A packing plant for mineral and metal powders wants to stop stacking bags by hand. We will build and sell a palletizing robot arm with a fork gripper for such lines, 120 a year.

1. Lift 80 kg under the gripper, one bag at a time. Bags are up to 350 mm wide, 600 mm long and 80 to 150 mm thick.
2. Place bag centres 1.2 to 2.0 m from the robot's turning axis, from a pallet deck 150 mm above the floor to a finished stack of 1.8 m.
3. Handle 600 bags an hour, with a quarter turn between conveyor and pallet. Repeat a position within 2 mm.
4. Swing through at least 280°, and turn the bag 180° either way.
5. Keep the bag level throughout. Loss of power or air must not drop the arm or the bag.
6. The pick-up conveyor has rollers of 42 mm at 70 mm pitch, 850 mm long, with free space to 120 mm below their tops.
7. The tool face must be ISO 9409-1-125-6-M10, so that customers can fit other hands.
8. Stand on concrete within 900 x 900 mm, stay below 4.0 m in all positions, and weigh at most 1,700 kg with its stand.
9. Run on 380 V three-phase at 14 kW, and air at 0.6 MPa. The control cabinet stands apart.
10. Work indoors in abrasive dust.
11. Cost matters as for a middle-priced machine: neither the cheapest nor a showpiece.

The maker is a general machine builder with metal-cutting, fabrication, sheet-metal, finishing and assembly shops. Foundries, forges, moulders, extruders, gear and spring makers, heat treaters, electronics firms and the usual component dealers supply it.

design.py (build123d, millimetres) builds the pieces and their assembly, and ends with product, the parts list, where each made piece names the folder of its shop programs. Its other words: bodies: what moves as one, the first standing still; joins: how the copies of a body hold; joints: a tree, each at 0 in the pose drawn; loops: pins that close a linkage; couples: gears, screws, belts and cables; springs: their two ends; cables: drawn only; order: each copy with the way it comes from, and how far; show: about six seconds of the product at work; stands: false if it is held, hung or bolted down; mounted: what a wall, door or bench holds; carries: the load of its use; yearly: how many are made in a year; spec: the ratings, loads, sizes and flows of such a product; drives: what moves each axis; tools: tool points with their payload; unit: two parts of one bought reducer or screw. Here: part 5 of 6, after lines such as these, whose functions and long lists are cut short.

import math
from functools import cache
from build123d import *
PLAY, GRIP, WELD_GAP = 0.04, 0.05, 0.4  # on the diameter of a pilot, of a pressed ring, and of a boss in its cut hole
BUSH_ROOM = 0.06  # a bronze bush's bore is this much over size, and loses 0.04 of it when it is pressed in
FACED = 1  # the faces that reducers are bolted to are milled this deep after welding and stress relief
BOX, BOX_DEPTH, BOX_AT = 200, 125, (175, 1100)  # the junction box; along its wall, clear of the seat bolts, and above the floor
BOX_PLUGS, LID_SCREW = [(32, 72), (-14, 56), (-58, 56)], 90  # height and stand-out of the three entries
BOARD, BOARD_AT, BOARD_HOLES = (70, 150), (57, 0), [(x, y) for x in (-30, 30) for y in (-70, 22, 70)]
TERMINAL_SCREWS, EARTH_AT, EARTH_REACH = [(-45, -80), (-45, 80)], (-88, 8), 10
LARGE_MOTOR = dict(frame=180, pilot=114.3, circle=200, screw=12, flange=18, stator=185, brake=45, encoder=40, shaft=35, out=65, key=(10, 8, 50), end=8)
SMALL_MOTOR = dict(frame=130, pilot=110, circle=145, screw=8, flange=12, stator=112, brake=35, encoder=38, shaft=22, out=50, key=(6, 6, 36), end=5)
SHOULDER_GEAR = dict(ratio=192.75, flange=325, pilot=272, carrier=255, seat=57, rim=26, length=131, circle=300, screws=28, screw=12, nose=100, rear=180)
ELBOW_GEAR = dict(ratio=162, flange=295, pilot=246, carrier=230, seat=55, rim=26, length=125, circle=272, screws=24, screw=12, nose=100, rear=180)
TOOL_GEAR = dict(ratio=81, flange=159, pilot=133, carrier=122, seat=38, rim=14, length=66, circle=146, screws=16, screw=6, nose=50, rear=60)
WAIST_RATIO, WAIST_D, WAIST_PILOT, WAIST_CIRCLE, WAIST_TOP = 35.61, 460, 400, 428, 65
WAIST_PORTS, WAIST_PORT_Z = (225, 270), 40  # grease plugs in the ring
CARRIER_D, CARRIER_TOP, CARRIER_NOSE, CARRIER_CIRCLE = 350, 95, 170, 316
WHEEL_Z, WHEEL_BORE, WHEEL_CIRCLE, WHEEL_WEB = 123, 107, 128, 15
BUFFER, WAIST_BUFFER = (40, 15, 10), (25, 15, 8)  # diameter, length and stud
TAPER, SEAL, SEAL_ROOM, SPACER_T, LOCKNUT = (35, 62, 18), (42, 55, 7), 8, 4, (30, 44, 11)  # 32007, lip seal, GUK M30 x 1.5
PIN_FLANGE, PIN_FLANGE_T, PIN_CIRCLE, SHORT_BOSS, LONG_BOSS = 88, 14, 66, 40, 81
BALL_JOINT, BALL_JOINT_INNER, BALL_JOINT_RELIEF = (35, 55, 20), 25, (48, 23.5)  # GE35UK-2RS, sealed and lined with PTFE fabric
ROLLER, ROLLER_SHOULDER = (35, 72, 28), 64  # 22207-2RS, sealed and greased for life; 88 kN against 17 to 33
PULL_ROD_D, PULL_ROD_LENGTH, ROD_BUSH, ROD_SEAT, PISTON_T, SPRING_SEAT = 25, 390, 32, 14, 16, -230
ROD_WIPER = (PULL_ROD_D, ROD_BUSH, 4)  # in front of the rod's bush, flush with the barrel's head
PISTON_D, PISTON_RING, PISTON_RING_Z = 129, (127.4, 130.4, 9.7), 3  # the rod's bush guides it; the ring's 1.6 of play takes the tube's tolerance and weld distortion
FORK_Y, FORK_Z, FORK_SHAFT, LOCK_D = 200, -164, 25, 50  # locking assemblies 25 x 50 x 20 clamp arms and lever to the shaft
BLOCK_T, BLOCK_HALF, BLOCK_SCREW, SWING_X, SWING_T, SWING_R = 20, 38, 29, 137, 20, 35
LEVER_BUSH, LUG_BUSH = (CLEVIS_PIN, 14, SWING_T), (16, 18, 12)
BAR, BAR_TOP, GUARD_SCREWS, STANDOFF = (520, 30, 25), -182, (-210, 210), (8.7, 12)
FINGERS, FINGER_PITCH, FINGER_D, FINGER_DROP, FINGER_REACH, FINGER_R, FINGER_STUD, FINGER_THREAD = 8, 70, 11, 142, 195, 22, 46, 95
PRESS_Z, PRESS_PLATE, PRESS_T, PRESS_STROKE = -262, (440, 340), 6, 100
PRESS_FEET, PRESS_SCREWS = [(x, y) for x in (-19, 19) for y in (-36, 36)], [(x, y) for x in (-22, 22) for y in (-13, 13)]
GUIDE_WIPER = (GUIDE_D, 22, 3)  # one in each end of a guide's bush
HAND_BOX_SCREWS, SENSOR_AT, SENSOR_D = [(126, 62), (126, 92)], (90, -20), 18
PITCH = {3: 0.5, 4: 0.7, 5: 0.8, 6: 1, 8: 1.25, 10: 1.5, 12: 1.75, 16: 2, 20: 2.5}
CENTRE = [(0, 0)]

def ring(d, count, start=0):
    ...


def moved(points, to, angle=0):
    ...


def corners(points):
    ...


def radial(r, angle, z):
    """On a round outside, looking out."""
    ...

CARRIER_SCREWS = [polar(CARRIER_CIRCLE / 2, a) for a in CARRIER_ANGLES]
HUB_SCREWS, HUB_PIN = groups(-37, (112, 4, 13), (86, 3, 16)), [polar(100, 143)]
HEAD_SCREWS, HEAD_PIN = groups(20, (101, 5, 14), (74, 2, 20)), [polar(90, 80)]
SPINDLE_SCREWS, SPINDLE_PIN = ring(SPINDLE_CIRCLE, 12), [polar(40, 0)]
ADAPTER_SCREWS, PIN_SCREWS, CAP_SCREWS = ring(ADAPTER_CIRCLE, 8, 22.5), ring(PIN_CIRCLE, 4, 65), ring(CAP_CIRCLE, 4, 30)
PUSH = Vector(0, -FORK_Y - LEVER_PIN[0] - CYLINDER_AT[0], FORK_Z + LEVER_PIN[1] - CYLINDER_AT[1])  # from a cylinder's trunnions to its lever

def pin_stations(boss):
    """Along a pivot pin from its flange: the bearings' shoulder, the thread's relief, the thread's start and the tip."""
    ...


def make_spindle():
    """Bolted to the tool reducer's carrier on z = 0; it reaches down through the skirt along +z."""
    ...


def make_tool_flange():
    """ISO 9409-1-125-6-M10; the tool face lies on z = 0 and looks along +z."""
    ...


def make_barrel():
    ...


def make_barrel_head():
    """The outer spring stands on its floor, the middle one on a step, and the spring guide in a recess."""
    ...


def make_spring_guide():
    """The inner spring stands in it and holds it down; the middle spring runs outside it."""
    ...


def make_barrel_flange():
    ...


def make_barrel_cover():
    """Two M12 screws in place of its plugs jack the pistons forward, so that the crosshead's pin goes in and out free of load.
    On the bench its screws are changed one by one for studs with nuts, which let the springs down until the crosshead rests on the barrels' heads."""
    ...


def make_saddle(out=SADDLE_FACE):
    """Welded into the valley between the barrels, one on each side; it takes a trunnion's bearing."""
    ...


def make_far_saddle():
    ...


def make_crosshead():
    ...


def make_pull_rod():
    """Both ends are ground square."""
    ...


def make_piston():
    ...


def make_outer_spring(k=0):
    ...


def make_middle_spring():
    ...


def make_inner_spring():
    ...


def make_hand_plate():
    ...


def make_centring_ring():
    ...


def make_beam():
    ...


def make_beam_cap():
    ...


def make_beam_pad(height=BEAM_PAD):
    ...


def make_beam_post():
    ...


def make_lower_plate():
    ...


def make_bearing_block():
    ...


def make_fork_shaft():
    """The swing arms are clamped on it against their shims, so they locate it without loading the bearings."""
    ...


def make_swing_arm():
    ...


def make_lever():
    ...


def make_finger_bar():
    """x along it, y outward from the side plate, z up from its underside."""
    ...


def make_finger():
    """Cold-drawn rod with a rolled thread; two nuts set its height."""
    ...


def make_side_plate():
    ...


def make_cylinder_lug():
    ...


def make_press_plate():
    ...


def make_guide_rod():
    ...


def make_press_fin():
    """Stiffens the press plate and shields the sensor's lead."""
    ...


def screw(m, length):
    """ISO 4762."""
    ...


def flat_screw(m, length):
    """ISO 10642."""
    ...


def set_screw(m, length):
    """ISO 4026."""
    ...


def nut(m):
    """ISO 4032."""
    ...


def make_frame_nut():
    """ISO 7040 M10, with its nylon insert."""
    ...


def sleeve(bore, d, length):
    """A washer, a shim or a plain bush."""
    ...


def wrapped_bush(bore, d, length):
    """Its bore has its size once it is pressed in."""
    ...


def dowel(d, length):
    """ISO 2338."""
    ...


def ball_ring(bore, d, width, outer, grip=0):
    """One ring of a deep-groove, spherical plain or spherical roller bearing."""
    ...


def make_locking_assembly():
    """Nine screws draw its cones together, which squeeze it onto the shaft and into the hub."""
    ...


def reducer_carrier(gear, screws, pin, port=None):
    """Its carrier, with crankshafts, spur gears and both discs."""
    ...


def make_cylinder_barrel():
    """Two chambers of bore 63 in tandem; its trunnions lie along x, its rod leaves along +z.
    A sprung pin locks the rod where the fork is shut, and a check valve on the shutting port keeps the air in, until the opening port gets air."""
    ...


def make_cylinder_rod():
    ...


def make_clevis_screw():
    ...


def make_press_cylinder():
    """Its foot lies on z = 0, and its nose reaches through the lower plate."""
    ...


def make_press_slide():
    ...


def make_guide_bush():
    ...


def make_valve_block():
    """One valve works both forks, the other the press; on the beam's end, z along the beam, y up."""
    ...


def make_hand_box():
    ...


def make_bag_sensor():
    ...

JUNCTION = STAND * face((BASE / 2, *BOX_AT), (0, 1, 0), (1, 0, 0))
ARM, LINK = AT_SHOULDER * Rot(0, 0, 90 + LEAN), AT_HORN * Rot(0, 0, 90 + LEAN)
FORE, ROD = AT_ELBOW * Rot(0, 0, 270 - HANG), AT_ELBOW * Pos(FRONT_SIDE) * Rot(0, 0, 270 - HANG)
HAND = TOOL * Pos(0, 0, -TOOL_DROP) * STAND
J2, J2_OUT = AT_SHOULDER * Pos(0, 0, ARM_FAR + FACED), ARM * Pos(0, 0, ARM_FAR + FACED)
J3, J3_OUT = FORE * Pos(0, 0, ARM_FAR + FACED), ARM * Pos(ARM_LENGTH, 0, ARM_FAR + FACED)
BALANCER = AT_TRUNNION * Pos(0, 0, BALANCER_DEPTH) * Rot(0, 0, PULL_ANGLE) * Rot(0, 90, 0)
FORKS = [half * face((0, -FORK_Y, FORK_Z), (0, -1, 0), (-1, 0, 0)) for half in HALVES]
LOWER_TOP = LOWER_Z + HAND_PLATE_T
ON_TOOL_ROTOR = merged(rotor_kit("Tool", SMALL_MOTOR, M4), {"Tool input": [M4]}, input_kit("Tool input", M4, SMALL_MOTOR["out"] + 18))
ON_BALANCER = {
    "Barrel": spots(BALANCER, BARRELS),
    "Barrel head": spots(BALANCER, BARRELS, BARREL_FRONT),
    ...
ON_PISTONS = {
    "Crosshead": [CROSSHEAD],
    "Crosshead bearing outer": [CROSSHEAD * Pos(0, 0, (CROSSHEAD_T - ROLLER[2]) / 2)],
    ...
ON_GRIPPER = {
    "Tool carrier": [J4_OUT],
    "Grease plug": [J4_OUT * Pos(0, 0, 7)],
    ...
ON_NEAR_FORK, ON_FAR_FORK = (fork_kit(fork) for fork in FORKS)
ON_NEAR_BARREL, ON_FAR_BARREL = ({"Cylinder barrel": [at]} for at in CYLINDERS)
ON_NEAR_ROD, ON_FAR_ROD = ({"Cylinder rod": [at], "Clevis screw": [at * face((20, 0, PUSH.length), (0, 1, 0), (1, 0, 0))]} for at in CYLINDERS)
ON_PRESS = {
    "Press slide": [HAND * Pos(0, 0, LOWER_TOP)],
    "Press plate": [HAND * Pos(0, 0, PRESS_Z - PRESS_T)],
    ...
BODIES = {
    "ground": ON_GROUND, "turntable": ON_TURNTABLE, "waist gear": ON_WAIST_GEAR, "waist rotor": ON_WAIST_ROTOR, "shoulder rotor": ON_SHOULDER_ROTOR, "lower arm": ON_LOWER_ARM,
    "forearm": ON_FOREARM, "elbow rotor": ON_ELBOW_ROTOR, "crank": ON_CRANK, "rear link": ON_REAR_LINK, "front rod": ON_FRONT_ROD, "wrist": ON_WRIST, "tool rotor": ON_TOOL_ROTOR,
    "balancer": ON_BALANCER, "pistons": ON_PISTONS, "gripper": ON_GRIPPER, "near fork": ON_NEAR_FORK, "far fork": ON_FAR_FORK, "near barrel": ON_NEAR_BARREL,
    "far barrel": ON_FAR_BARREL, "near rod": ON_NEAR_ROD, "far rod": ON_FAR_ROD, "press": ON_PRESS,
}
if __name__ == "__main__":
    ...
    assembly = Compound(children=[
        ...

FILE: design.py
        ON_TOOL_ROTOR["Tool input washer"][0] * sleeve(5.7, 10, 1),  # Tool input washer
        ON_TOOL_ROTOR["Tool input screw"][0] * screw(5, 35),  # Tool input screw
        *[at * make_barrel() for at in ON_BALANCER["Barrel"]],  # Barrel
        *[at * make_barrel_head() for at in ON_BALANCER["Barrel head"]],  # Barrel head
        *[at * sleeve(PULL_ROD_D + PLAY + BUSH_ROOM, ROD_BUSH + GRIP, 25) for at in ON_BALANCER["Rod bush"]],  # Rod bush
        *[at * sleeve(*ROD_WIPER) for at in ON_BALANCER["Rod wiper"]],  # Rod wiper
        ON_BALANCER["Saddle"][0] * make_saddle(),  # Saddle
        ON_BALANCER["Far saddle"][0] * make_far_saddle(),  # Far saddle
        *[at * ball_ring(*BALL_JOINT, True, PLAY / 2) for at in ON_BALANCER["Trunnion bearing outer"]],  # Trunnion bearing outer
        ON_BALANCER["Barrel flange"][0] * make_barrel_flange(),  # Barrel flange
        *[at * make_spring_guide() for at in ON_BALANCER["Spring guide"]],  # Spring guide
        *[at * make_outer_spring() for at in ON_BALANCER["Outer spring"]],  # Outer spring
        *[at * make_middle_spring() for at in ON_BALANCER["Middle spring"]],  # Middle spring
        *[at * make_inner_spring() for at in ON_BALANCER["Inner spring"]],  # Inner spring
        ON_BALANCER["Barrel cover"][0] * make_barrel_cover(),  # Barrel cover
        *[at * screw(8, 25) for at in ON_BALANCER["Barrel screw"]],  # Barrel screw
        *[at * set_screw(12, 12) for at in ON_BALANCER["Jack plug"]],  # Jack plug
        ON_PISTONS["Crosshead"][0] * make_crosshead(),  # Crosshead
        ON_PISTONS["Crosshead bearing outer"][0] * ball_ring(*ROLLER, True, PLAY / 2),  # Crosshead bearing outer
        *[at * make_pull_rod() for at in ON_PISTONS["Pull rod"]],  # Pull rod
        *[at * make_piston() for at in ON_PISTONS["Piston"]],  # Piston
        *[at * sleeve(*PISTON_RING) for at in ON_PISTONS["Piston ring"]],  # Piston ring
        *[at * screw(16, 40) for at in ON_PISTONS["Piston screw"]],  # Piston screw
        *[at * screw(16, 55) for at in ON_PISTONS["Crosshead screw"]],  # Crosshead screw
        ON_GRIPPER["Tool carrier"][0] * reducer_carrier(TOOL_GEAR, SPINDLE_SCREWS, SPINDLE_PIN),  # Tool carrier
        ON_GRIPPER["Grease plug"][0] * set_screw(10, 10),  # Grease plug
        ON_GRIPPER["Spindle dowel"][0] * dowel(8, 20),  # Spindle dowel
        ON_GRIPPER["Spindle"][0] * make_spindle(),  # Spindle
        *[at * screw(8, 80) for at in ON_GRIPPER["Spindle screw"]],  # Spindle screw
        ON_GRIPPER["Tool flange"][0] * make_tool_flange(),  # Tool flange
        *[at * screw(10, 50) for at in ON_GRIPPER["Neck screw"]],  # Neck screw
        ON_GRIPPER["Flange dowel"][0] * dowel(10, 24),  # Flange dowel
        ON_GRIPPER["Centring ring"][0] * make_centring_ring(),  # Centring ring
        ON_GRIPPER["Hand plate"][0] * make_hand_plate(),  # Hand plate
        *[at * screw(10, 45) for at in ON_GRIPPER["Flange screw"]],  # Flange screw
        *[at * make_beam_pad() for at in ON_GRIPPER["Beam pad"]],  # Beam pad
        *[at * make_beam() for at in ON_GRIPPER["Beam"]],  # Beam
        *[at * make_beam_cap() for at in ON_GRIPPER["Beam cap"]],  # Beam cap
        ON_GRIPPER["Valve block"][0] * make_valve_block(),  # Valve block
        *[at * screw(6, 16) for at in ON_GRIPPER["Beam screw"]],  # Beam screw
        *[at * make_beam_post() for at in ON_GRIPPER["Beam post"]],  # Beam post
        *[at * screw(10, 150) for at in ON_GRIPPER["Frame bolt"]],  # Frame bolt
        *[at * make_frame_nut() for at in ON_GRIPPER["Frame nut"]],  # Frame nut
        ON_GRIPPER["Lower plate"][0] * make_lower_plate(),  # Lower plate
        *[at * make_bearing_block() for at in ON_GRIPPER["Bearing block"]],  # Bearing block
        *[at * ball_ring(FORK_SHAFT, 47, 12, True) for at in ON_GRIPPER["Fork bearing outer"]],  # Fork bearing outer
        *[at * screw(8, 25) for at in ON_GRIPPER["Block screw"]],  # Block screw
        *[at * make_cylinder_lug() for at in ON_GRIPPER["Cylinder lug"]],  # Cylinder lug
        *[at * wrapped_bush(*LUG_BUSH) for at in ON_GRIPPER["Lug bush"]],  # Lug bush
        *[at * screw(6, 25) for at in ON_GRIPPER["Lug screw"]],  # Lug screw
        ON_GRIPPER["Press cylinder"][0] * make_press_cylinder(),  # Press cylinder
        *[at * screw(6, 20) for at in ON_GRIPPER["Press foot screw"]],  # Press foot screw
        *[at * make_guide_bush() for at in ON_GRIPPER["Guide bush"]],  # Guide bush
        *[at * sleeve(*GUIDE_WIPER) for at in ON_GRIPPER["Guide wiper"]],  # Guide wiper
        ON_GRIPPER["Hand box"][0] * make_hand_box(),  # Hand box
        *[at * screw(5, 12) for at in ON_GRIPPER["Small box screw"]],  # Small box screw
        ON_NEAR_FORK["Fork shaft"][0] * make_fork_shaft(),  # Fork shaft
        ON_NEAR_FORK["Lever"][0] * make_lever(),  # Lever
        ON_NEAR_FORK["Lever bush"][0] * wrapped_bush(*LEVER_BUSH),  # Lever bush
        *[at * make_locking_assembly() for at in ON_NEAR_FORK["Locking assembly"]],  # Locking assembly
        *[at * ball_ring(FORK_SHAFT, 47, 12, False) for at in ON_NEAR_FORK["Fork bearing inner"]],  # Fork bearing inner
        *[at * sleeve(FORK_SHAFT + 0.1, 32, 2) for at in ON_NEAR_FORK["Shim"]],  # Shim
        *[at * make_swing_arm() for at in ON_NEAR_FORK["Swing arm"]],  # Swing arm
        ON_NEAR_FORK["Finger bar"][0] * make_finger_bar(),  # Finger bar
        *[at * screw(10, 35) for at in ON_NEAR_FORK["Bar screw"]],  # Bar screw
        ON_NEAR_FORK["Side plate"][0] * make_side_plate(),  # Side plate
        *[at * sleeve(6, *STANDOFF) for at in ON_NEAR_FORK["Side plate standoff"]],  # Side plate standoff
        *[at * screw(6, 20) for at in ON_NEAR_FORK["Side plate screw"]],  # Side plate screw
        *[at * make_finger() for at in ON_NEAR_FORK["Finger"]],  # Finger
        *[at * nut(12) for at in ON_NEAR_FORK["Lower finger nut"]],  # Lower finger nut
        *[at * nut(12) for at in ON_NEAR_FORK["Upper finger nut"]],  # Upper finger nut
        ON_FAR_FORK["Fork shaft"][0] * make_fork_shaft(),  # Fork shaft
        ON_FAR_FORK["Lever"][0] * make_lever(),  # Lever
        ON_FAR_FORK["Lever bush"][0] * wrapped_bush(*LEVER_BUSH),  # Lever bush
        *[at * make_locking_assembly() for at in ON_FAR_FORK["Locking assembly"]],  # Locking assembly
        *[at * ball_ring(FORK_SHAFT, 47, 12, False) for at in ON_FAR_FORK["Fork bearing inner"]],  # Fork bearing inner
        *[at * sleeve(FORK_SHAFT + 0.1, 32, 2) for at in ON_FAR_FORK["Shim"]],  # Shim
        *[at * make_swing_arm() for at in ON_FAR_FORK["Swing arm"]],  # Swing arm
        ON_FAR_FORK["Finger bar"][0] * make_finger_bar(),  # Finger bar
        *[at * screw(10, 35) for at in ON_FAR_FORK["Bar screw"]],  # Bar screw
        ON_FAR_FORK["Side plate"][0] * make_side_plate(),  # Side plate
        *[at * sleeve(6, *STANDOFF) for at in ON_FAR_FORK["Side plate standoff"]],  # Side plate standoff
        *[at * screw(6, 20) for at in ON_FAR_FORK["Side plate screw"]],  # Side plate screw
        *[at * make_finger() for at in ON_FAR_FORK["Finger"]],  # Finger
        *[at * nut(12) for at in ON_FAR_FORK["Lower finger nut"]],  # Lower finger nut
        *[at * nut(12) for at in ON_FAR_FORK["Upper finger nut"]],  # Upper finger nut
        ON_NEAR_BARREL["Cylinder barrel"][0] * make_cylinder_barrel(),  # Cylinder barrel
        ON_FAR_BARREL["Cylinder barrel"][0] * make_cylinder_barrel(),  # Cylinder barrel
        ON_NEAR_ROD["Cylinder rod"][0] * make_cylinder_rod(),  # Cylinder rod
        ON_NEAR_ROD["Clevis screw"][0] * make_clevis_screw(),  # Clevis screw
        ON_FAR_ROD["Cylinder rod"][0] * make_cylinder_rod(),  # Cylinder rod
        ON_FAR_ROD["Clevis screw"][0] * make_clevis_screw(),  # Clevis screw
        ON_PRESS["Press slide"][0] * make_press_slide(),  # Press slide
        ON_PRESS["Press plate"][0] * make_press_plate(),  # Press plate
        *[at * flat_screw(6, 16) for at in ON_PRESS["Press screw"]],  # Press screw
        *[at * make_guide_rod() for at in ON_PRESS["Guide rod"]],  # Guide rod
        *[at * flat_screw(6, 16) for at in ON_PRESS["Guide screw"]],  # Guide screw
        ON_PRESS["Press fin"][0] * make_press_fin(),  # Press fin
        *[at * flat_screw(5, 16) for at in ON_PRESS["Fin screw"]],  # Fin screw
        ON_PRESS["Bag sensor"][0] * make_bag_sensor(),  # Bag sensor
    ])

# ================================================================ Product
MILD, STRUCTURAL, C45, CRMO, ACETAL = "mild steel S235", "structural steel S355", "steel C45", "alloy steel 42CrMo4", "acetal (POM)"
ALUMINIUM, STAINLESS, SHAFTING, CASE_STEEL = "aluminium 6061-T6", "stainless steel 304", "hardened shaft steel", "case-hardening steel 16MnCr5"
YELLOW, BLACK, RED, GREY, LIGHT_GREY = "#e3b21c paint", "#1e1d22 paint", "#a63c2a paint", "#3c3e46 paint", "#a9aca6 paint"
BRIGHT, DARK, SATIN = "zinc steel", "blackened steel", "aluminium"
MAIN_MOTOR = "AC servo motor, frame 180, 400 V 4.4 kW, 28.4 N m rated, 71 peak, 3000 rpm at most, with 24 V brake of 43 N m and absolute encoder"
TOOL_MOTOR = "AC servo motor, frame 130, 400 V 1.3 kW, 8.3 N m rated, 23 peak, 3000 rpm at most, with 24 V brake of 19 N m and absolute encoder"
WAIST_UNIT, SHOULDER_UNIT = "hollow cycloidal reducer 320C, 35.61:1, 3136 N m", "cycloidal reducer 500N, 192.75:1, 4900 N m"
ELBOW_UNIT, TOOL_UNIT = "cycloidal reducer 380N, 162:1, 3724 N m", "cycloidal reducer 42N, 81:1, 412 N m"
TAPER_UNIT, BOX_UNIT = "tapered roller bearing 32007, 35 x 62 x 18", "steel enclosure 200 x 200 x 125, IP65"
FORK_UNIT = "tandem air cylinder 63 x 60, 0.6 MPa, with an end lock that holds 3450 N, pilot-operated check valve, front trunnion, clevis, flow valves and two reed switches"
BALL_JOINT_UNIT, ROLLER_UNIT = "sealed maintenance-free spherical plain bearing GE35UK-2RS", "sealed spherical roller bearing 22207-2RS, 35 x 72 x 28"
PRESS_UNIT = "guided air cylinder 40 x 100, 0.6 MPa, with reed switch"
UP, DOWN, NEAR, FAR = (0, 0, 1), (0, 0, -1), (0, -1, 0), (0, 1, 0)


def made(folder, material, finish, **more):
    return {"folder": folder, "material": material, "finish": finish, **more}


def bought(name, material, finish, grams, tapped_holes=None):
    return {"bought": name, "material": material, "finish": finish, "grams": grams, **({"threads": tapped_holes} if tapped_holes else {})}


def threads(m, at, z0, z1, pitch=None, male=False):
    return [{"male": male, "d": m, "pitch": pitch or PITCH[m], "from": [x, y, z0], "to": [x, y, z1]} for x, y in at]


def numbered():
    """Each copy's name, with its piece, its body and its place."""
    copies, count = {}, {}
    for body, places in BODIES.items():
        for piece, frames in places.items():
            for at in frames:
                count[piece] = count.get(piece, 0) + 1
                copies[f"{piece}-{count[piece]}"] = (piece, body, at)
    return copies


COPIES = numbered()


def each(piece, body=None):
    return [copy for copy, (name, on, _) in COPIES.items() if name == piece and body in (None, on)]


def point(frame, x=0, y=0, z=0):
    return [round(v, 3) for v in (frame * Pos(x, y, z)).position]


def way(frame, x=0, y=0, z=1):
    return [round(v, 6) for v in ((frame * Pos(x, y, z)).position - frame.position).normalized()]


def port(frame):
    """The thread of a grease plug's hole in a bought unit."""
    return [{"male": False, "d": 10, "pitch": PITCH[10], "from": point(frame), "to": point(frame, z=-14)}]


def put(copies, travel=80, along=(0, 0, 1), frame=None):
    """Steps that bring copies in, each along a direction of its own frame, or of the frame given."""
    steps = {}
    for copy in each(copies) if isinstance(copies, str) else copies:
        steps.setdefault(tuple(way(frame or COPIES[copy][2], *along)), []).append(copy)
    return [{"put": same, "from": list(direction), "travel": travel} for direction, same in steps.items()]


def sideways(copies, rise, reach):
    """Steps that bring copies in under an overhang: inward toward the waist's axis, then along it."""
    flat = lambda copy: Vector(*tuple(COPIES[copy][2].position)[:2]).normalized()
    return [{"put": [copy], "path": [[0, 0, rise], [round(v * reach, 1) for v in flat(copy)]]} for copy in each(copies)]


def one_by_one(copies, *how):
    return [step for copy in (each(copies) if isinstance(copies, str) else copies) for step in put([copy], *how)]


def unit(copies, direction, travel):
    return [{"put": copies, "from": list(direction), "travel": travel}]


def group(name, steps, direction=None, travel=0, path=None):
    return [{"group": name, "steps": steps}, {"put": [f"@{name}"], **({"path": path} if path else {"from": list(direction), "travel": travel})}]


def first(*copies):
    return [{"put": list(copies)}]


def stretched(copies):
    return [{"put": copies, "in_place": "opened"}]


def join(kind, ones, others):
    """Pairs of copies; a single copy on one side goes with all on the other."""
    ones, others = ([c] if c in COPIES else each(c) for c in (ones, others)) if isinstance(ones, str) and isinstance(others, str) else (ones, others)
    count = max(len(ones), len(others))
    return [[ones[k * len(ones) // count], others[k * len(others) // count], kind] for k in range(count)]


def welds(piece, *others):
    return [pair for other in others for pair in join("weld", piece, other)]


PIECES = {
    "Floor plate": made("floor_plate", MILD, BLACK),
    "Post": made("post", MILD, BLACK),
    "Rail": made("rail", MILD, BLACK),
    "Service slat": made("service_slat", MILD, BLACK),
    "Slat": made("slat", MILD, BLACK),
    "Top plate": made("top_plate", MILD, BLACK),
    "Gusset": made("gusset", MILD, BLACK),
    "Base plate": made("base_plate", MILD, BLACK),
    "Rear wall": made("rear_wall", MILD, BLACK),
    "Far wall": made("far_wall", MILD, BLACK),
    "Base wall": made("base_wall", MILD, BLACK),
    "Hatch": made("hatch", MILD, BLACK),
    "Deck": made("deck", MILD, BLACK),
    "Seat ring": made("seat_ring", MILD, BLACK),
    "Zero post": made("zero_post", MILD, BLACK),
    "Stop post": made("stop_post", STRUCTURAL, BLACK),
    "Cable tube": made("cable_tube", STRUCTURAL, BRIGHT),
    "Tube flange": made("tube_flange", MILD, BRIGHT),
    "Service board": made("service_board", "FR4", "green"),
    "Table": made("table", MILD, YELLOW),
    "Far cheek": made("far_cheek", STRUCTURAL, YELLOW),
    "Near cheek": made("near_cheek", STRUCTURAL, YELLOW),
    "Horn ring": made("horn_ring", STRUCTURAL, YELLOW),
    "Trunnion boss": made("trunnion_boss", STRUCTURAL, YELLOW),
    "Cheek rib": made("cheek_rib", MILD, YELLOW),
    "Cheek tie": made("cheek_tie", MILD, YELLOW),
    "Doubler": made("doubler", MILD, YELLOW),
    "Cheek pad": made("cheek_pad", MILD, YELLOW),
    "Waist dog": made("waist_dog", STRUCTURAL, DARK),
    "Gear cover": made("gear_cover", MILD, YELLOW),
    "Twist plate": made("twist_plate", MILD, YELLOW),
    "Trunnion": made("trunnion", CRMO, YELLOW),
    "Clamp stand": made("clamp_stand", MILD, YELLOW),
    "Motor adapter": made("motor_adapter", C45, "blackened steel"),
    "Cable clamp": made("cable_clamp", "steel DC01", YELLOW),
    "Stop block": made("stop_block", STRUCTURAL, YELLOW),
    "Level post": made("level_post", STRUCTURAL, YELLOW),
    "Level block": made("level_block", STRUCTURAL, YELLOW),
    "Centre gear": made("centre_gear", CRMO, "steel"),
    "Pinion": made("pinion", CASE_STEEL, "steel"),
    "Arm side": made("arm_side", STRUCTURAL, BLACK),
    "Arm front web": made("arm_front_web", STRUCTURAL, BLACK),
    "Arm rear web": made("arm_rear_web", MILD, BLACK),
    "Arm foot wall": made("arm_foot_wall", STRUCTURAL, BLACK),
    "Arm neck wall": made("arm_neck_wall", STRUCTURAL, BLACK),
    "Hub": made("hub", STRUCTURAL, BLACK),
    "Bridge": made("bridge", STRUCTURAL, BLACK),
    "Bridge rib": made("bridge_rib", STRUCTURAL, BLACK),
    "Head": made("head", STRUCTURAL, BLACK),
    "Head collar": made("head_collar", STRUCTURAL, BLACK),
    "Striker": made("striker", STRUCTURAL, BLACK),
    "Elbow flange": made("elbow_flange", C45, BRIGHT),
    "Long pin": made("long_pin", CRMO, BRIGHT, threads=threads(LOCKNUT[0], CENTRE, *pin_stations(LONG_BOSS)[2:], 1.5, True)),
    "Crosshead pin": made("crosshead_pin", CRMO, BLACK),
    "Crosshead spacer": made("crosshead_spacer", C45, "steel"),
    "Clamp base": made("clamp_base", MILD, YELLOW),
    "Forearm far side": made("forearm_far_side", STRUCTURAL, YELLOW),
    "Forearm side": made("forearm_side", STRUCTURAL, YELLOW),
    "Forearm web": made("forearm_web", STRUCTURAL, YELLOW),
    "Forearm wall": made("forearm_wall", STRUCTURAL, YELLOW),
    "Forearm root": made("forearm_root", STRUCTURAL, YELLOW),
    "Root rib": made("root_rib", STRUCTURAL, YELLOW),
    "Tip tube": made("tip_tube", STRUCTURAL, YELLOW),
    "Tip plug": made("tip_plug", STRUCTURAL, YELLOW),
    "Forearm pad": made("forearm_pad", MILD, YELLOW),
    "Cable peg": made("cable_peg", MILD, YELLOW),
    "Wrist shaft": made("wrist_shaft", SHAFTING, "steel"),
    "Seal sleeve": made("seal_sleeve", CRMO, "steel"),
    "Crank plate": made("crank_plate", STRUCTURAL, YELLOW),
    "Rear boss": made("rear_boss", STRUCTURAL, YELLOW),
    "Front boss": made("front_boss", STRUCTURAL, YELLOW),
    "Short pin": made("short_pin", CRMO, BRIGHT, threads=threads(LOCKNUT[0], CENTRE, *pin_stations(SHORT_BOSS)[2:], 1.5, True)),
    "Eye": made("eye", STRUCTURAL, YELLOW),
    "Bearing spacer": made("bearing_spacer", C45, "steel"),
    "Pivot cap": made("pivot_cap", C45, YELLOW),
    "Link bar": made("link_bar", STRUCTURAL, YELLOW),
    "Fork cheek": made("fork_cheek", STRUCTURAL, YELLOW),
    "Fork pin": made("fork_pin", CRMO, YELLOW),
    "Rod bar": made("rod_bar", STRUCTURAL, YELLOW),
    "Wrist floor": made("wrist_floor", STRUCTURAL, YELLOW),
    "Wrist side": made("wrist_side", STRUCTURAL, YELLOW),
    "Wrist far side": made("wrist_far_side", STRUCTURAL, YELLOW),
    "Horn tie": made("horn_tie", STRUCTURAL, YELLOW),
    "Wrist wall": made("wrist_wall", MILD, YELLOW),
    "Wrist ledge": made("wrist_ledge", STRUCTURAL, YELLOW),
    "Wrist skirt": made("wrist_skirt", MILD, YELLOW),
    "Wrist boss": made("wrist_boss", STRUCTURAL, YELLOW),
    "Horn boss": made("horn_boss", STRUCTURAL, YELLOW),
    "Wrist cap": made("wrist_cap", C45, YELLOW),
    "Tool adapter": made("tool_adapter", C45, "blackened steel"),
    "Barrel": made("barrel", STRUCTURAL, BLACK),
    "Barrel head": made("barrel_head", STRUCTURAL, BLACK),
    "Saddle": made("saddle", STRUCTURAL, GREY),
    "Far saddle": made("far_saddle", STRUCTURAL, GREY),
    "Spring guide": made("spring_guide", ACETAL, "white plastic"),
    "Barrel flange": made("barrel_flange", MILD, BLACK),
    "Outer spring": made("outer_spring", "spring steel", "blackened steel"),
    "Middle spring": made("middle_spring", "spring steel", "blackened steel"),
    "Inner spring": made("inner_spring", "spring steel", "blackened steel"),
    "Barrel cover": made("barrel_cover", MILD, BLACK),
    "Crosshead": made("crosshead", STRUCTURAL, GREY),
    "Pull rod": made("pull_rod", SHAFTING, "blackened steel"),
    "Piston": made("piston", C45, "blackened steel"),
    "Spindle": made("spindle", C45, BRIGHT),
    "Tool flange": made("tool_flange", C45, BRIGHT),
    "Centring ring": made("centring_ring", C45, BRIGHT),
    "Hand plate": made("hand_plate", ALUMINIUM, SATIN),
    "Beam pad": made("beam_pad", ALUMINIUM, SATIN),
    "Beam": made("beam", "aluminium 6063-T6", SATIN),
    "Beam cap": made("beam_cap", ALUMINIUM, SATIN),
    "Beam post": made("beam_post", ALUMINIUM, SATIN),
    "Lower plate": made("lower_plate", ALUMINIUM, SATIN),
    "Bearing block": made("bearing_block", ALUMINIUM, SATIN),
    "Cylinder lug": made("cylinder_lug", MILD, BRIGHT),
    "Fork shaft": made("fork_shaft", SHAFTING, "blackened steel"),
    "Lever": made("lever", STRUCTURAL, RED),
    "Swing arm": made("swing_arm", STRUCTURAL, RED),
    "Finger bar": made("finger_bar", ALUMINIUM, SATIN),
    "Side plate": made("side_plate", STAINLESS, "#85837f stainless steel"),
    "Finger": made("finger", STAINLESS, "stainless steel", threads=threads(12, CENTRE, 0, -FINGER_THREAD, male=True)),
    "Press plate": made("press_plate", ALUMINIUM, SATIN),
    "Guide rod": made("guide_rod", SHAFTING, "chrome"),
    "Press fin": made("press_fin", ALUMINIUM, "#3a3a3c paint"),
    "Anchor washer": {"bought": "ISO7089 M20", "finish": BRIGHT},
    "Anchor": bought("concrete screw anchor M20 x 160, drawn down to the floor", "steel", BRIGHT, 135),
    "Seat dowel": {"bought": "ISO2338 16x36"},
    "Hatch screw": {"bought": "ISO4762 M6x12", "finish": DARK},
    "Air bush": bought("bell-mouthed hose guide bush for a bore of 32 x 20", "PA6", "black plastic", 12),
    "Air clip": bought("P-clip for 10 mm tube, M6", "PA6", "black plastic", 3),
    "Clip screw": {"bought": "ISO4762 M6x12", "finish": DARK},
    "Waist buffer": bought("polyurethane buffer 25 x 15, 90 Shore A, on a steel stud M8", "steel", "black rubber", 20, threads(WAIST_BUFFER[2], CENTRE, 0, -12, male=True)),
    "Corner bolt": {"bought": "ISO4762 M20x45", "finish": DARK},
    "Blanking plug": bought("ribbed blanking plug for a bore of 40", "PP", "black plastic", 5),
    "Seat washer": {"bought": "ISO7089 M20", "finish": BRIGHT},
    "Seat bolt": {"bought": "ISO4017 M20x70", "finish": BRIGHT},
    "Seat nut": {"bought": "ISO4032 M20", "finish": BRIGHT},
    "Tube gasket": bought("flange gasket 80 x 124 x 1, four holes", "rubber NBR", "black rubber", 9),
    "Tube bush": bought("cable edge bush for a bore of 68", "PA6", "black plastic", 12),
    "Tube screw": {"bought": "ISO4762 M6x16", "finish": DARK},
    "Waist case": bought(WAIST_UNIT, "steel", "polished steel", 26000, [thread for angle in WAIST_PORTS for thread in port(radial(WAIST_D / 2, angle, WAIST_PORT_Z))]),
    "Waist case ring": {"bought": "ORING 395x3"},
    "Waist case screw": {"bought": "ISO4762 M12x55", "finish": DARK},
    "Junction box": bought(BOX_UNIT, "steel", LIGHT_GREY, 2300, threads(4, corners([(LID_SCREW, LID_SCREW)]), BOX_DEPTH, BOX_DEPTH - 12) + threads(3, moved(BOARD_HOLES, BOARD_AT), 12, 3) + threads(4, TERMINAL_SCREWS, 12, 3)
                               + [{"male": False, "d": 20, "pitch": 1.5, "from": [-BOX / 2, y, z], "to": [8 - BOX / 2, y, z]} for y, z in BOX_PLUGS]),
    "Box screw": {"bought": "ISO4762 M6x16", "finish": BRIGHT},
    "Earth lug": bought("angled ring terminal M6 with toothed eye, 4 mm2", "copper", BRIGHT, 4),
    "Earth screw": {"bought": "ISO4762 M6x16", "finish": BRIGHT},
    "Wall grommet": bought("slit cable entry grommet 62 with five holes, gripping", "rubber EPDM", "black rubber", 80),
    "Board screw": {"bought": "ISO4762 M3x8", "finish": BRIGHT},
    "Terminal bridge": bought("terminal block bridge, 2 x 24 ways, 800 V 57 A, with earth terminals", "PA6", "grey plastic", 420),
    "Terminal screw": {"bought": "ISO4762 M4x10", "finish": BRIGHT},
    "Cable gland": bought("cable gland M20 x 1.5", "PA6", "black plastic", 14, threads(20, CENTRE, 0, -8, 1.5, True)),
    "Box lid": bought("lid with gasket for the steel enclosure 200 x 200", "steel", LIGHT_GREY, 800),
    "Lid screw": {"bought": "ISO4762 M4x25", "finish": BRIGHT},
    "Air unit": bought("air filter-regulator-lubricator with shut-off valve, G3/8, 1 MPa", "aluminium", "#c9cacc paint", 900),
    "Cabinet plug": bought("heavy-duty modular connector to the cabinet, 12 x 70 A, 42 x 10 A and earth", "aluminium", "#17171a paint", 520),
    "Slat screw": {"bought": "ISO4762 M6x10", "finish": BRIGHT},
    "Dog screw": {"bought": "ISO4762 M16x30", "finish": DARK},
    "Waist carrier": bought(WAIST_UNIT, "steel", "steel", 50000, threads(12, CARRIER_SCREWS, CARRIER_TOP + FACED, CARRIER_TOP + FACED - 28)),
    "Waist carrier ring": {"bought": "ORING 165x3"},
    "Carrier dowel": {"bought": "ISO2338 12x30"},
    "Carrier screw": {"bought": "ISO4762 M12x70", "finish": DARK},
    "Gear bearing outer": bought("ball bearing 6820, 100 x 125 x 13", "steel", "steel", 190),
    "Cover dowel": {"bought": "ISO2338 10x30"},
    "Wave spring": {**bought("bearing preload wave spring 114 x 124 x 0.8, 5 free, 600 N at 3", "spring steel", DARK, 12), "flexible": True},
    "Tube seal": bought("radial shaft seal 80 x 100 x 10", "rubber NBR", "black rubber", 45),
    "Cover screw": {"bought": "ISO4762 M8x55", "finish": DARK},
    "Grease plug": {"bought": "ISO4026 M10x10"},
    "Twist spacer": bought("spacer sleeve 8.4 x 18 x 16", "steel", BRIGHT, 25),
    "Twist screw": {"bought": "ISO4762 M8x50", "finish": DARK},
    "Shoulder case": bought(SHOULDER_UNIT, "steel", "steel", 19000, threads(10, ADAPTER_SCREWS, -SHOULDER_GEAR["length"], 18 - SHOULDER_GEAR["length"])),
    "Horn bearing outer": bought("spherical plain bearing GE35ES-2RS", "steel", "steel", 105),
    "Trunnion screw": {"bought": "ISO4762 M6x12", "finish": BRIGHT},
    "Trunnion shim": bought("shims DIN 988, 35 x 45, a pack of 2 picked from 0.1 to 1", "steel", "steel", 10),
    "Trunnion bearing inner": bought(BALL_JOINT_UNIT, "steel", "steel", 125),
    "Trunnion bearing outer": bought(BALL_JOINT_UNIT, "steel", "steel", 105),
    "Stand screw": {"bought": "ISO4762 M8x20", "finish": DARK},
    "Main stator": bought(MAIN_MOTOR, "steel", "#17171a paint", 14500),
    "Main brake": bought(MAIN_MOTOR, "steel", "#17171a paint", 3500),
    "Main encoder": bought(MAIN_MOTOR, "aluminium", "#17171a paint", 500),
    "Main motor screw": {"bought": "ISO4762 M12x40", "finish": DARK},
    "Case screw": {"bought": "ISO4762 M12x50", "finish": DARK},
    "Adapter ring": {"bought": "ORING 179x3"},
    "Input seal": bought("radial shaft seal 55 x 72 x 8", "rubber NBR", "black rubber", 24),
    "Adapter screw": {"bought": "ISO4762 M10x50", "finish": DARK},
    "Clamp insert": bought("slit rubber clamp insert for 20 and 10 mm", "rubber NBR", "black rubber", 60),
    "Clamp screw": {"bought": "ISO4762 M5x8", "finish": BRIGHT},
    "Buffer": bought("polyurethane buffer 40 x 15, 90 Shore A, on a steel stud M10", "steel", "black rubber", 50, threads(BUFFER[2], CENTRE, 0, -12, male=True)),
    "Waist input": bought(WAIST_UNIT, "steel", "steel", 4800, threads(8, ring(WHEEL_CIRCLE, 6), WHEEL_Z, WHEEL_Z - 12)),
    "Gear bearing inner": bought("ball bearing 6820, 100 x 125 x 13", "steel", "steel", 120),
    "Gear screw": {"bought": "ISO4762 M8x25", "finish": DARK},
    "Main rotor": bought(MAIN_MOTOR, "steel", "steel", 6000, threads(8, CENTRE, LARGE_MOTOR["out"], LARGE_MOTOR["out"] - 24)),
    "Main key": bought("parallel key DIN 6885 A 10 x 8 x 50", "steel", "steel", 30),
    "Pinion screw": {"bought": "ISO4026 M8x10"},
    "Shoulder input": bought(SHOULDER_UNIT, "steel", "steel", 1000),
    "Input washer": bought("bonded seal M8, 8.7 x 14 x 1", "steel", BRIGHT, 1),
    "Input screw": {"bought": "ISO4762 M8x60", "finish": DARK},
    "Shoulder carrier": bought(SHOULDER_UNIT, "steel", "steel", 38000, threads(12, HUB_SCREWS, 0, -28)),
    "Elbow carrier": bought(ELBOW_UNIT, "steel", "steel", 29500, threads(12, HEAD_SCREWS, 0, -28)),
    "Hub screw": {"bought": "ISO4762 M12x60", "finish": DARK},
    "Head screw": {"bought": "ISO4762 M12x110", "finish": DARK},
    "Cable tie": bought("cable tie 200 x 7.6", "PA6", "white plastic", 1.5),
    "Keeper screw": {"bought": "ISO4762 M6x20", "finish": BRIGHT},
    "Clamp base screw": {"bought": "ISO4762 M8x16", "finish": DARK},
    "Pin screw": {"bought": "ISO4762 M8x20", "finish": DARK},
    "Bearing cone": bought(TAPER_UNIT, "steel", "steel", 150),
    "Locknut": bought("self-locking shaft nut GUK M30 x 1.5, with nylon insert", "steel", "steel", 55, threads(LOCKNUT[0], CENTRE, 0, LOCKNUT[2], 1.5)),
    "Elbow case": bought(ELBOW_UNIT, "steel", "steel", 14500, threads(10, ADAPTER_SCREWS, -ELBOW_GEAR["length"], 18 - ELBOW_GEAR["length"])),
    "Tip screw": {"bought": "ISO4026 M10x35"},
    "Forearm box": bought("splice box 116 x 90 x 60 with keyed plugs, IP65", "aluminium", LIGHT_GREY, 450),
    "Small box screw": {"bought": "ISO4762 M5x12", "finish": BRIGHT},
    "Elbow input": bought(ELBOW_UNIT, "steel", "steel", 1000),
    "Pivot seal": bought("radial shaft seal 42 x 55 x 7", "rubber NBR", "black rubber", 12),
    "Bearing cup": bought(TAPER_UNIT, "steel", "steel", 75),
    "Cap screw": {"bought": "ISO4762 M6x20", "finish": BRIGHT},
    "Horn bearing inner": bought("spherical plain bearing GE35ES-2RS", "steel", "steel", 125),
    "Grease nipple": bought("grease nipple DIN 71412 A, M6", "steel", BRIGHT, 3, threads(6, CENTRE, 0, -5.5, male=True)),
    "Floor dowel": {"bought": "ISO2338 8x24"},
    "Floor screw": {"bought": "ISO4762 M10x35", "finish": DARK},
    "Wrist shim": bought("shim DIN 988, 50 x 62 x 0.5", "steel", "steel", 4),
    "Jack hole screw": {"bought": "ISO4762 M6x8", "finish": BRIGHT},
    "Tool case": bought(TOOL_UNIT, "steel", "steel", 2200),
    "Tool case ring": {"bought": "ORING 129.8x2"},
    "Tool input seal": bought("radial shaft seal 35 x 50 x 7", "rubber NBR", "black rubber", 12),
    "Tool case screw": {"bought": "ISO4762 M6x55", "finish": DARK},
    "Conduit elbow": bought("conduit elbow M20 x 1.5", "brass", BRIGHT, 90, threads(20, CENTRE, 0, -9, 1.5, True)),
    "Tool stator": bought(TOOL_MOTOR, "steel", "#17171a paint", 4600),
    "Tool brake": bought(TOOL_MOTOR, "steel", "#17171a paint", 1600),

    "Tool encoder": bought(TOOL_MOTOR, "aluminium", "#17171a paint", 300),
    "Tool motor screw": {"bought": "ISO4762 M8x25", "finish": DARK},
    "Tool rotor": bought(TOOL_MOTOR, "steel", "steel", 1900, threads(5, CENTRE, SMALL_MOTOR["out"], SMALL_MOTOR["out"] - 24)),
    "Tool key": bought("parallel key DIN 6885 A 6 x 6 x 36", "steel", "steel", 10),
    "Tool input": bought(TOOL_UNIT, "steel", "steel", 260),
    "Tool input washer": bought("bonded seal M5, 5.7 x 10 x 1", "steel", BRIGHT, 0.4),
    "Tool input screw": {"bought": "ISO4762 M5x35", "finish": DARK},
    "Rod bush": bought("self-lubricating bronze bush 25 D8 x 32 x 25", "bronze", "bronze", 65),
    "Rod wiper": bought("lip sealing ring 25 x 32 x 4, lip outward", "rubber NBR", "black rubber", 3),
    "Crosshead bearing inner": bought(ROLLER_UNIT, "steel", "steel", 270),
    "Crosshead bearing outer": bought(ROLLER_UNIT, "steel", "steel", 250),
    "Barrel screw": {"bought": "ISO4762 M8x25", "finish": DARK},
    "Jack plug": {"bought": "ISO4026 M12x12"},
    "Piston ring": {**bought("piston guide tape 9.7 x 1.5, filled PTFE, cut to length", "PTFE", "#6b5a44 plastic", 17), "flexible": True},
    "Piston screw": {"bought": "ISO4762 M16x40", "finish": DARK},
    "Crosshead screw": {"bought": "ISO4762 M16x55", "finish": DARK},
    "Tool carrier": bought(TOOL_UNIT, "steel", "steel", 4300, threads(8, SPINDLE_SCREWS, 0, -16) + port(Pos(0, 0, 7))),
    "Spindle dowel": {"bought": "ISO2338 8x20"},
    "Spindle screw": {"bought": "ISO4762 M8x80", "finish": DARK},
    "Neck screw": {"bought": "ISO4762 M10x50", "finish": DARK},
    "Flange dowel": {"bought": "ISO2338 10x24"},
    "Flange screw": {"bought": "ISO4762 M10x45", "finish": BRIGHT},
    "Valve block": bought("valve manifold, two 5/2 double-solenoid valves 24 V 2 W, with inlet check valve and reducing valve", "aluminium", SATIN, 950),
    "Beam screw": {"bought": "ISO4762 M6x16", "finish": DARK},
    "Frame bolt": {"bought": "ISO4762 M10x150", "finish": DARK},
    "Frame nut": {"bought": "ISO7040 M10", "finish": BRIGHT},
    "Fork bearing outer": {"bought": "BEARING 6005"},
    "Block screw": {"bought": "ISO4762 M8x25", "finish": DARK},
    "Lug bush": bought("wrapped PTFE-lined bush 16 x 18 x 12", "steel", BRIGHT, 5),
    "Lug screw": {"bought": "ISO4762 M6x25", "finish": DARK},
    "Press cylinder": bought(PRESS_UNIT, "aluminium", SATIN, 1800),
    "Press foot screw": {"bought": "ISO4762 M6x20", "finish": DARK},
    "Guide bush": bought("self-lubricating flanged bronze bush 16 C8 x 26 x 34, with a seat 22 x 3 bored in each end", "bronze", "bronze", 103),
    "Guide wiper": bought("lip sealing ring 16 x 22 x 3, lip outward", "rubber NBR", "black rubber", 1.5),
    "Hand box": bought("sensor and valve terminal box, 24 V, 8 ports M12", "aluminium", "#c4c2cc paint", 400),
    "Lever bush": bought("wrapped PTFE-lined bush 12 x 14 x 20", "steel", BRIGHT, 6),
    "Locking assembly": bought("keyless locking assembly 25 x 50 x 20, nine clamp screws M6, 390 N m", "steel", DARK, 230),
    "Fork bearing inner": {"bought": "BEARING 6005"},
    "Shim": bought("support washer 25 x 32 x 2", "steel", "steel", 5),
    "Bar screw": {"bought": "ISO4762 M10x35", "finish": DARK},
    "Side plate standoff": {"bought": "STANDOFF M6x12", "finish": BRIGHT},
    "Side plate screw": {"bought": "ISO4762 M6x20", "finish": DARK},
    "Lower finger nut": {"bought": "ISO4032 M12", "finish": BRIGHT},
    "Upper finger nut": {"bought": "ISO4032 M12", "finish": BRIGHT},
    "Cylinder barrel": bought(FORK_UNIT, "aluminium", "#b4b8ba paint", 1950),
    "Cylinder rod": bought(FORK_UNIT, "steel", "chrome", 1200, [{"male": False, "d": 10, "pitch": 1.5, "from": [-SWING_T / 2 - 0.3, 0, PUSH.length], "to": [-20, 0, PUSH.length]}]),
    "Clevis screw": bought("shoulder screw ISO 7379, 12 x 30, M10", "steel", DARK, 45, threads(10, CENTRE, -30.3, -41, male=True)),
    "Press slide": bought(PRESS_UNIT, "steel", "chrome", 1500, threads(6, PRESS_SCREWS, PRESS_Z - LOWER_TOP, PRESS_Z - LOWER_TOP + 14)),
    "Press screw": {"bought": "ISO10642 M6x16", "finish": BRIGHT},
    "Guide screw": {"bought": "ISO10642 M6x16", "finish": BRIGHT},
    "Fin screw": {"bought": "ISO10642 M5x16", "finish": BRIGHT},
    "Bag sensor": bought("diffuse photoelectric sensor M18 x 1, 24 V PNP", "brass", BRIGHT, 60, threads(SENSOR_D, CENTRE, 0, -PRESS_T, 1, True)),
}

# Each pivot: the body of its pin and the pin's number there, the body of its eye and the eye's number there.
PIVOTS = {"elbow": ("lower arm", 0, "crank", 0), "rear": ("crank", 0, "rear link", 0), "front": ("crank", 1, "front rod", 0), "horn": ("wrist", 0, "front rod", 1)}


def pivot(name):
    pin_body, p, eye_body, e = PIVOTS[name]
    pick = lambda piece, body, k, count=1: each(piece, body)[k * count:(k + 1) * count]
    return dict(pin=(each("Long pin", pin_body) + each("Short pin", pin_body))[p], screws=pick("Pin screw", pin_body, p, 4), cones=pick("Bearing cone", pin_body, p, 2), spacer=pick("Bearing spacer", eye_body, e),
                nut=pick("Locknut", pin_body, p), eye=pick("Eye", eye_body, e)[0], seal=pick("Pivot seal", eye_body, e), cups=pick("Bearing cup", eye_body, e, 2), cap=pick("Pivot cap", eye_body, e), cap_screws=pick("Cap screw", eye_body, e, 4))


def pin_steps(name):
    parts = pivot(name)
    return put([parts["pin"]], 170, DOWN) + put(parts["screws"], 40)


def bearing_steps(name):
    parts = pivot(name)
    out = way(COPIES[parts["eye"]][2])
    bearings = [unit([cone, cup], out, 80) for cone, cup in zip(parts["cones"], parts["cups"])]
    return put(parts["seal"]) + bearings[0] + put(parts["spacer"]) + bearings[1] + put(parts["nut"], 30) + put(parts["cap"], 30) + put(parts["cap_screws"], 30)


def motor_steps(name, size, body, k, gear, direction=None, path=None):
    """A motor gets its key and pinion on the bench, and goes in with them."""
    rotor_body = f"{name} rotor"
    parts = [each(f"{size} {part}", body)[k] for part in ("stator", "brake", "encoder")] + each(f"{size} rotor", rotor_body)
    steps = first(*parts) + put(each(f"{size} key", rotor_body), 20, (1, 0, 0)) + gear
    return group(f"{name} motor", steps, direction, 160, path) + put(each(f"{size} motor screw", body)[4 * k:4 * k + 4], 60)


def reducer_steps(name, body, frame):
    """The shoulder's or elbow's reducer, adapter and motor, all from the far side."""
    title = name.title()
    adapter = first(*each("Motor adapter", body)) + put(each("Input seal", body), 40, DOWN) + put(each("Grease plug", body)[-2:], 20)
    gear = put(f"{title} input", 90) + put(each("Input washer", f"{name} rotor"), 20) + put(each("Input screw", f"{name} rotor"), 80)
    return (unit([f"{title} case-1", f"{title} carrier-1"], FAR, 160) + put(each("Case screw", body)) + stretched(each("Adapter ring", body)) + group(f"{name} adapter", adapter, FAR, 40)
            + put(each("Adapter screw", body)) + motor_steps(name, "Main", body, len(each("Main stator", body)) - 1, gear, FAR))


def fork_steps(k, body):
    """A fork is built on its shaft in a jig that sets the lever's angle, and goes under the lower plate with its two bearing blocks."""
    blocks, ends, locks, arms = each("Bearing block")[2 * k:2 * k + 2], each("Fork bearing outer")[2 * k:2 * k + 2], each("Locking assembly", body), each("Swing arm", body)
    lever = first(*each("Lever", body)) + put(each("Lever bush", body), 30) + put(locks[:1], 30)
    steps = first(*each("Fork shaft", body)) + group(f"{body} lever", lever, way(FORKS[k], *DOWN), 110) + put(blocks, 60)
    for outer, inner in zip(ends, each("Fork bearing inner", body)):
        steps += unit([outer, inner], way(COPIES[outer][2]), 50)
    steps += put(each("Shim", body), 40) + put(locks[1:], 40) + put(arms[:1], 40) + put(arms[1:], 40, DOWN)
    comb = first(*each("Finger bar", body)) + put(each("Lower finger nut", body), 20) + put(each("Finger", body), 120, DOWN) + put(each("Upper finger nut", body), 60)
    guard = first(*each("Side plate", body)) + put(each("Side plate standoff", body), 20, DOWN)
    steps += group(f"{body} comb", comb, DOWN, 120) + put(each("Bar screw", body), 50) + group(f"{body} side", guard, way(FORKS[k], -1, 0, 0), 260) + put(each("Side plate screw", body), 40)
    return group(body, steps, path=[[0, 0, -2], [400 * v for v in way(FORKS[k], *OUT)]])


def cylinder_steps(k, side):
    steps = first(*each("Cylinder barrel", f"{side} barrel"), *each("Cylinder rod", f"{side} rod"))
    for lug, bush, along in zip(each("Cylinder lug")[2 * k:], each("Lug bush")[2 * k:], (DOWN, UP)):
        steps += group(f"bushed {lug}", first(lug) + put([bush], 20), way(COPIES[lug][2], *along), 30)
    return group(f"{side} cylinder", steps, UP, 120)


def beam_steps(k, fittings, ends):
    screws = [screw for end in ends for screw in each("Beam screw")[4 * end:4 * end + 4]]
    return group(f"beam {k}", first(f"Beam-{k}") + put(fittings, 20) + put(screws, 110), UP, 130)


def clamp_steps(on_table):
    """The clamp that lies on the table, or all the others."""
    return [step for piece in ("Clamp insert", "Cable clamp", "Clamp screw") for step in put([copy for copy in each(piece) if (copy in FLOOR_CLAMP_COPIES) == on_table], 60)]


OUT, ALONG = (1, 0, 0), (0, 1, 0)
PEDESTAL_STEPS = (
    first("Floor plate-1") + put("Post", 100) + one_by_one(each("Rail")[:4], 150, OUT) + put("Slat", 100) + put("Service slat", 100) + one_by_one(each("Rail")[4:], 150, OUT) + put("Air clip", 30) + put("Clip screw", 30) + put("Top plate", 50)
    + put("Gusset", 120, OUT) + sideways("Anchor washer", 30, 200) + sideways("Anchor", 170, 200) + put("Seat dowel", 40) + put(each("Tube bush")[2:], 30)
    + put(each("Air bush", "ground")[1:], 30))
BASE_STEPS = (
    group("base", first("Base plate-1") + put("Rear wall") + put("Far wall") + one_by_one("Base wall") + put("Deck") + put("Seat ring") + put("Zero post") + put("Stop post") + put(each("Grease plug", "ground")[:1], 20), UP, 60)
    + put("Corner bolt", 330) + put("Blanking plug", 30) + put("Waist buffer", 20) + put("Seat washer", 30) + put("Seat bolt", 90) + sideways("Seat nut", -40, 200) + put("Tube gasket", 30)
    + group("cable tube", first("Cable tube-1") + put("Tube flange", 40, DOWN) + put(each("Tube bush")[:2], 30), UP, 60) + put("Tube screw", 30)
    + group("waist reducer", first("Waist case-1", "Waist carrier-1") + stretched(["Waist case ring-1"]) + stretched(["Waist carrier ring-1"]) + put(each("Carrier dowel", "turntable"), 30) + put(each("Grease plug", "ground")[1:], 20), UP, 220) + put("Waist case screw")
    + group("waist input", first("Waist input-1") + unit(["Gear bearing outer-1", "Gear bearing inner-1"], DOWN, 30), UP, 200))
TURNTABLE_STEPS = (
    group("turntable", first("Table-1") + put("Far cheek", 80, ALONG) + put("Doubler", 30) + put("Cheek pad", 30) + put("Cheek rib", 200, OUT) + put("Cheek tie", 600, ALONG) + put("Near cheek") + put("Horn ring") + put("Trunnion boss")
          + unit(["Horn bearing outer-1", "Horn bearing inner-1"], NEAR, 40) + put("Cover dowel", 30) + put(each("Air bush", "turntable"), 30) + put("Waist dog", 30) + put("Dog screw", 50), UP, 140)
    + put("Carrier screw", 90) + [{"put": ["Centre gear-1"], "path": [[0, 0, 80], [0, 450, 0]]}] + [{"put": each("Gear screw"), "path": [[0, 0, 100], [0, 450, 0]]}]
    + [{"put": ["Gear bearing outer-2", "Gear bearing inner-2"], "path": [[0, 0, 50], [0, 400, 0]]}] + [{"put": ["Wave spring-1"], "path": [[0, 0, 50], [0, 400, 0]]}]
    + group("gear cover", first("Gear cover-1") + put("Tube seal", 30) + put(each("Grease plug", "turntable")[:2], 20), path=[[0, 0, 50], [0, 480, 0]]) + put("Cover screw", 70)
    + put("Twist spacer", 30) + put("Twist plate", 30) + put("Twist screw", 70) + put(each("Wall grommet", "turntable"), 40)
    + reducer_steps("shoulder", "turntable", J2) + motor_steps("waist", "Main", "turntable", 0, put("Pinion", 90, DOWN) + put("Pinion screw", 20), UP))
LOWER_ARM_WELDING = (
    first("Arm side-1") + put("Arm front web") + put("Arm rear web") + put(["Arm side-2"]) + put("Arm foot wall", 50, DOWN) + put("Arm neck wall") + put("Hub", 80, DOWN) + put("Bridge") + put("Bridge rib", 30, ALONG) + put("Head", 80, DOWN) + put("Head collar")
    + put("Striker", 60, DOWN) + put(each("Stop block", "lower arm"), 70) + put(each("Buffer", "lower arm"), 20))
FOREARM_WELDING = (
    first("Forearm far side-1") + put("Forearm web", 50, DOWN) + put("Forearm side") + put("Forearm wall", 50, DOWN) + put("Forearm root") + put("Root rib", 130, ALONG) + put(each("Stop block", "forearm"), 70) + put("Level post", 70)
    + group("forearm tip", first("Tip tube-1") + put("Tip plug", 30), NEAR, 200) + put("Forearm pad", 20) + put("Cable peg", 20))
ARM_STEPS = (
    put(each("Carrier dowel", "lower arm")[:1], 40) + group("lower arm", LOWER_ARM_WELDING, NEAR, 300) + put("Hub screw", 200)
    + group("forearm", FOREARM_WELDING + reducer_steps("elbow", "forearm", J3) + put(each("Carrier dowel", "lower arm")[1:], 40) + put(each("Buffer", "forearm"), 20), FAR, 120)
    + group("elbow flange", first("Elbow flange-1") + pin_steps("elbow"), NEAR, 100) + put("Head screw", 130) + put(each("Grease plug", "lower arm"), 20))
WRIST_WELDING = (
    first("Wrist wall-1") + put("Wrist side", 30) + put("Horn tie", 30, DOWN) + put("Wrist far side", 30, DOWN) + put("Wrist ledge", 120) + put("Wrist boss", 50) + put("Horn boss", 40) + put("Floor dowel", 30, DOWN))
TOOL_DRIVE_STEPS = (
    group("wrist floor", first("Wrist floor-1") + put("Wrist skirt", 30)
          + group("tool reducer", first("Tool case-1", "Tool carrier-1") + stretched(["Tool case ring-1"]) + put("Spindle dowel", 30) + put(each("Grease plug", "gripper"), 20), UP, 80)
          + group("tool adapter", first("Tool adapter-1") + put("Tool input seal", 30, DOWN) + put(each("Grease plug", "wrist"), 20), UP, 40) + put("Tool case screw", 70), DOWN, 160) + put("Floor screw", 60)
    + motor_steps("tool", "Tool", "wrist", 0, put("Tool input", 70) + put("Tool input washer", 20) + put("Tool input screw", 50), path=[[0, 0, 78], [50, 0, 0], [0, 0, 240]])
    + put("Spindle", 70) + put("Spindle screw", 90) + put("Tool flange", 30) + put("Neck screw", 80) + put("Conduit elbow", 30))
WRIST_STEPS = (
    group("wrist", WRIST_WELDING + TOOL_DRIVE_STEPS, way(FORE, *OUT), 400) + put("Wrist shaft", 260) + put("Tip screw", 40) + put("Seal sleeve", 60) + put(each("Pivot seal", "wrist"), 60)
    + [step for cone, cup, side in zip(each("Bearing cone", "forearm"), each("Bearing cup", "wrist"), (NEAR, FAR)) for step in unit([cone, cup], side, 50)] + put("Wrist shim", 30) + put("Wrist cap", 30) + put(each("Cap screw", "wrist"), 30) + put("Jack hole screw", 20))
LINKAGE_STEPS = (
    group("crank", first("Crank plate-1") + put(each("Eye", "crank")) + put("Rear boss") + put("Front boss") + put("Level block"), NEAR, 120) + bearing_steps("elbow")
    + group("rear link", first("Link bar-1") + put(["Fork cheek-1"], 30, DOWN) + put(["Fork cheek-2"], 30) + put(each("Eye", "rear link")), way(LINK, *OUT), 200)
    + put("Fork pin", 90) + put("Grease nipple", 20) + put(each("Keeper screw", "rear link"), 30) + pin_steps("rear") + bearing_steps("rear")
    + group("front rod", first("Rod bar-1") + put(each("Eye", "front rod")), way(ROD, 0, -1, 0), 300) + pin_steps("front") + bearing_steps("front")
    + put([pivot("horn")["pin"]], 370, DOWN) + put(pivot("horn")["screws"], 40) + bearing_steps("horn"))
PISTON_GROUPS = [step for k in (1, 2) for step in group(f"piston {k}", first(f"Pull rod-{k}") + put([f"Piston-{k}"], 30) + [{"put": [f"Piston ring-{k}"], "in_place": "wound"}] + put([f"Piston screw-{k}"], 60), way(BALANCER), 470)]
TRUNNION_BEARINGS = [step for outer, inner, side in zip(each("Trunnion bearing outer"), each("Trunnion bearing inner"), (NEAR, FAR)) for step in unit([outer, inner], side, 40)]
TRUNNION_GROUPS = [step for k, side in ((1, NEAR), (2, FAR)) for step in group(f"trunnion {k}", first(f"Trunnion-{k}") + put([f"Trunnion shim-{k}"], 40), side, 100)]
CROSSHEAD_STEPS = first("Crosshead-1") + unit(["Crosshead bearing outer-1", "Crosshead bearing inner-1"], NEAR, 50) + put("Crosshead spacer", 20, DOWN)
FLOOR_CLAMP_COPIES = [copy for piece, count in (("Clamp insert", 1), ("Cable clamp", 1), ("Clamp screw", 4)) for copy in each(piece, "turntable")[count:]]
# The harness is clamped on the table before the balancer covers it.
# The springs are drawn in on a press; the balancer is hung with the arm at dead centre and its pistons jacked forward, and is then let go
BALANCER_STEPS = (
    clamp_steps(on_table=True)
    + group("balancer", first("Barrel-1") + put("Far saddle", 60, OUT) + put("Saddle", 60, OUT) + put(["Barrel-2"], 100, ALONG) + put("Barrel head", 40, DOWN) + put("Barrel flange", 40) + put("Rod bush", 40, DOWN) + put("Rod wiper", 20, DOWN)
          + TRUNNION_BEARINGS + put("Spring guide", 380) + put("Outer spring", 380) + put("Middle spring", 380) + put("Inner spring", 380) + PISTON_GROUPS + put("Barrel cover", 30) + put("Barrel screw", 60) + put("Jack plug", 20)
          + group("crosshead", CROSSHEAD_STEPS, way(BALANCER, *DOWN), 60) + put("Crosshead screw", 80), way(BALANCER), 620)
    + TRUNNION_GROUPS + put("Trunnion screw", 30) + put("Crosshead pin", 130) + put(each("Keeper screw", "lower arm"), 30))
GRIPPER_FRAME = (
    first("Lower plate-1") + put("Guide bush", 40) + put(each("Guide wiper")[::2], 20, DOWN) + put(each("Guide wiper")[1::2], 20) + fork_steps(0, "near fork") + fork_steps(1, "far fork") + put("Block screw", 40)
    + cylinder_steps(0, "near") + cylinder_steps(1, "far") + [{"put": [screw], "path": [[0, 0, -36], [400 * v for v in way(HAND, *OUT)]]} for screw in sorted(each("Lug screw"), key=lambda copy: (HAND.inverse() * COPIES[copy][2]).position.X)] + put("Clevis screw", 240) + unit(["Press cylinder-1", "Press slide-1"], UP, 170) + put("Press foot screw", 100)
    + put("Frame bolt", 400) + put("Beam post", 160) + beam_steps(1, ["Beam cap-1", "Valve block-1"], (0, 3)) + beam_steps(2, ["Beam cap-2", "Beam cap-3"], (1, 2)) + put("Beam pad", 50)
    + group("hand plate", first("Hand plate-1") + put("Centring ring", 30), UP, 40) + put("Frame nut", 30))
GRIPPER_PRESS = (
    group("press plate", first("Press plate-1") + put("Press fin", 30, ALONG) + put("Fin screw", 30) + put("Bag sensor", 30), path=[[0, 0, -2], [520 * v for v in way(HAND, *OUT)]]) + put("Press screw", 130)
    + put("Guide rod", 280) + put("Guide screw", 130) + put("Hand box", 80, OUT) + put(each("Small box screw", "gripper"), 20))
# The gripper is built and tried on the bench, and goes onto the flange whole.
GRIPPER_STEPS = put("Flange dowel", 30, DOWN) + group("gripper", GRIPPER_FRAME + GRIPPER_PRESS, DOWN, 120) + put("Flange screw", 400)
FITTING_STEPS = (
    put("Clamp stand", 400, ALONG) + put("Stand screw", 30) + put("Clamp base", 30) + put("Clamp base screw", 30) + clamp_steps(on_table=False)
    + [{"put": each("Cable tie"), "in_place": "tied"}] + put("Forearm box", 30) + put(each("Small box screw", "forearm"), 70)
    + put("Junction box", 50) + put("Box screw", 150) + [{"put": ["Earth lug-1"], "path": [[6 * v for v in way(JUNCTION, *OUT)], [150 * v for v in way(JUNCTION)]]}]
    + put("Earth screw", 150) + put(each("Wall grommet", "ground"), 160) + put("Service board", 150) + put("Board screw", 150) + put("Terminal bridge", 150) + put("Terminal screw", 150) + put("Cable gland", 30)
    + put("Box lid", 30) + put("Lid screw", 40) + put("Air unit", 30) + put("Cabinet plug", 30) + put("Slat screw", 90) + put(each("Air bush", "ground")[:1], 30) + put("Hatch", 30) + put("Hatch screw", 30))

# All welds are MAG seams; those at the hub, the bridge, the head, the forearm's root, the stops and the horn ring are chamfered, and the last is dressed flush
# The base, the turntable, both arms and the wrist are stress-relieved at 600 C before their seats are cut
# Socket screws are of class 12.9 and go in with threadlocker; grease plugs, the faces that grease ways cross, the gear cover and the pivots' caps go on with liquid sealant
WALLS = each("Rear wall") + each("Far wall") + each("Base wall")
JOINS = (
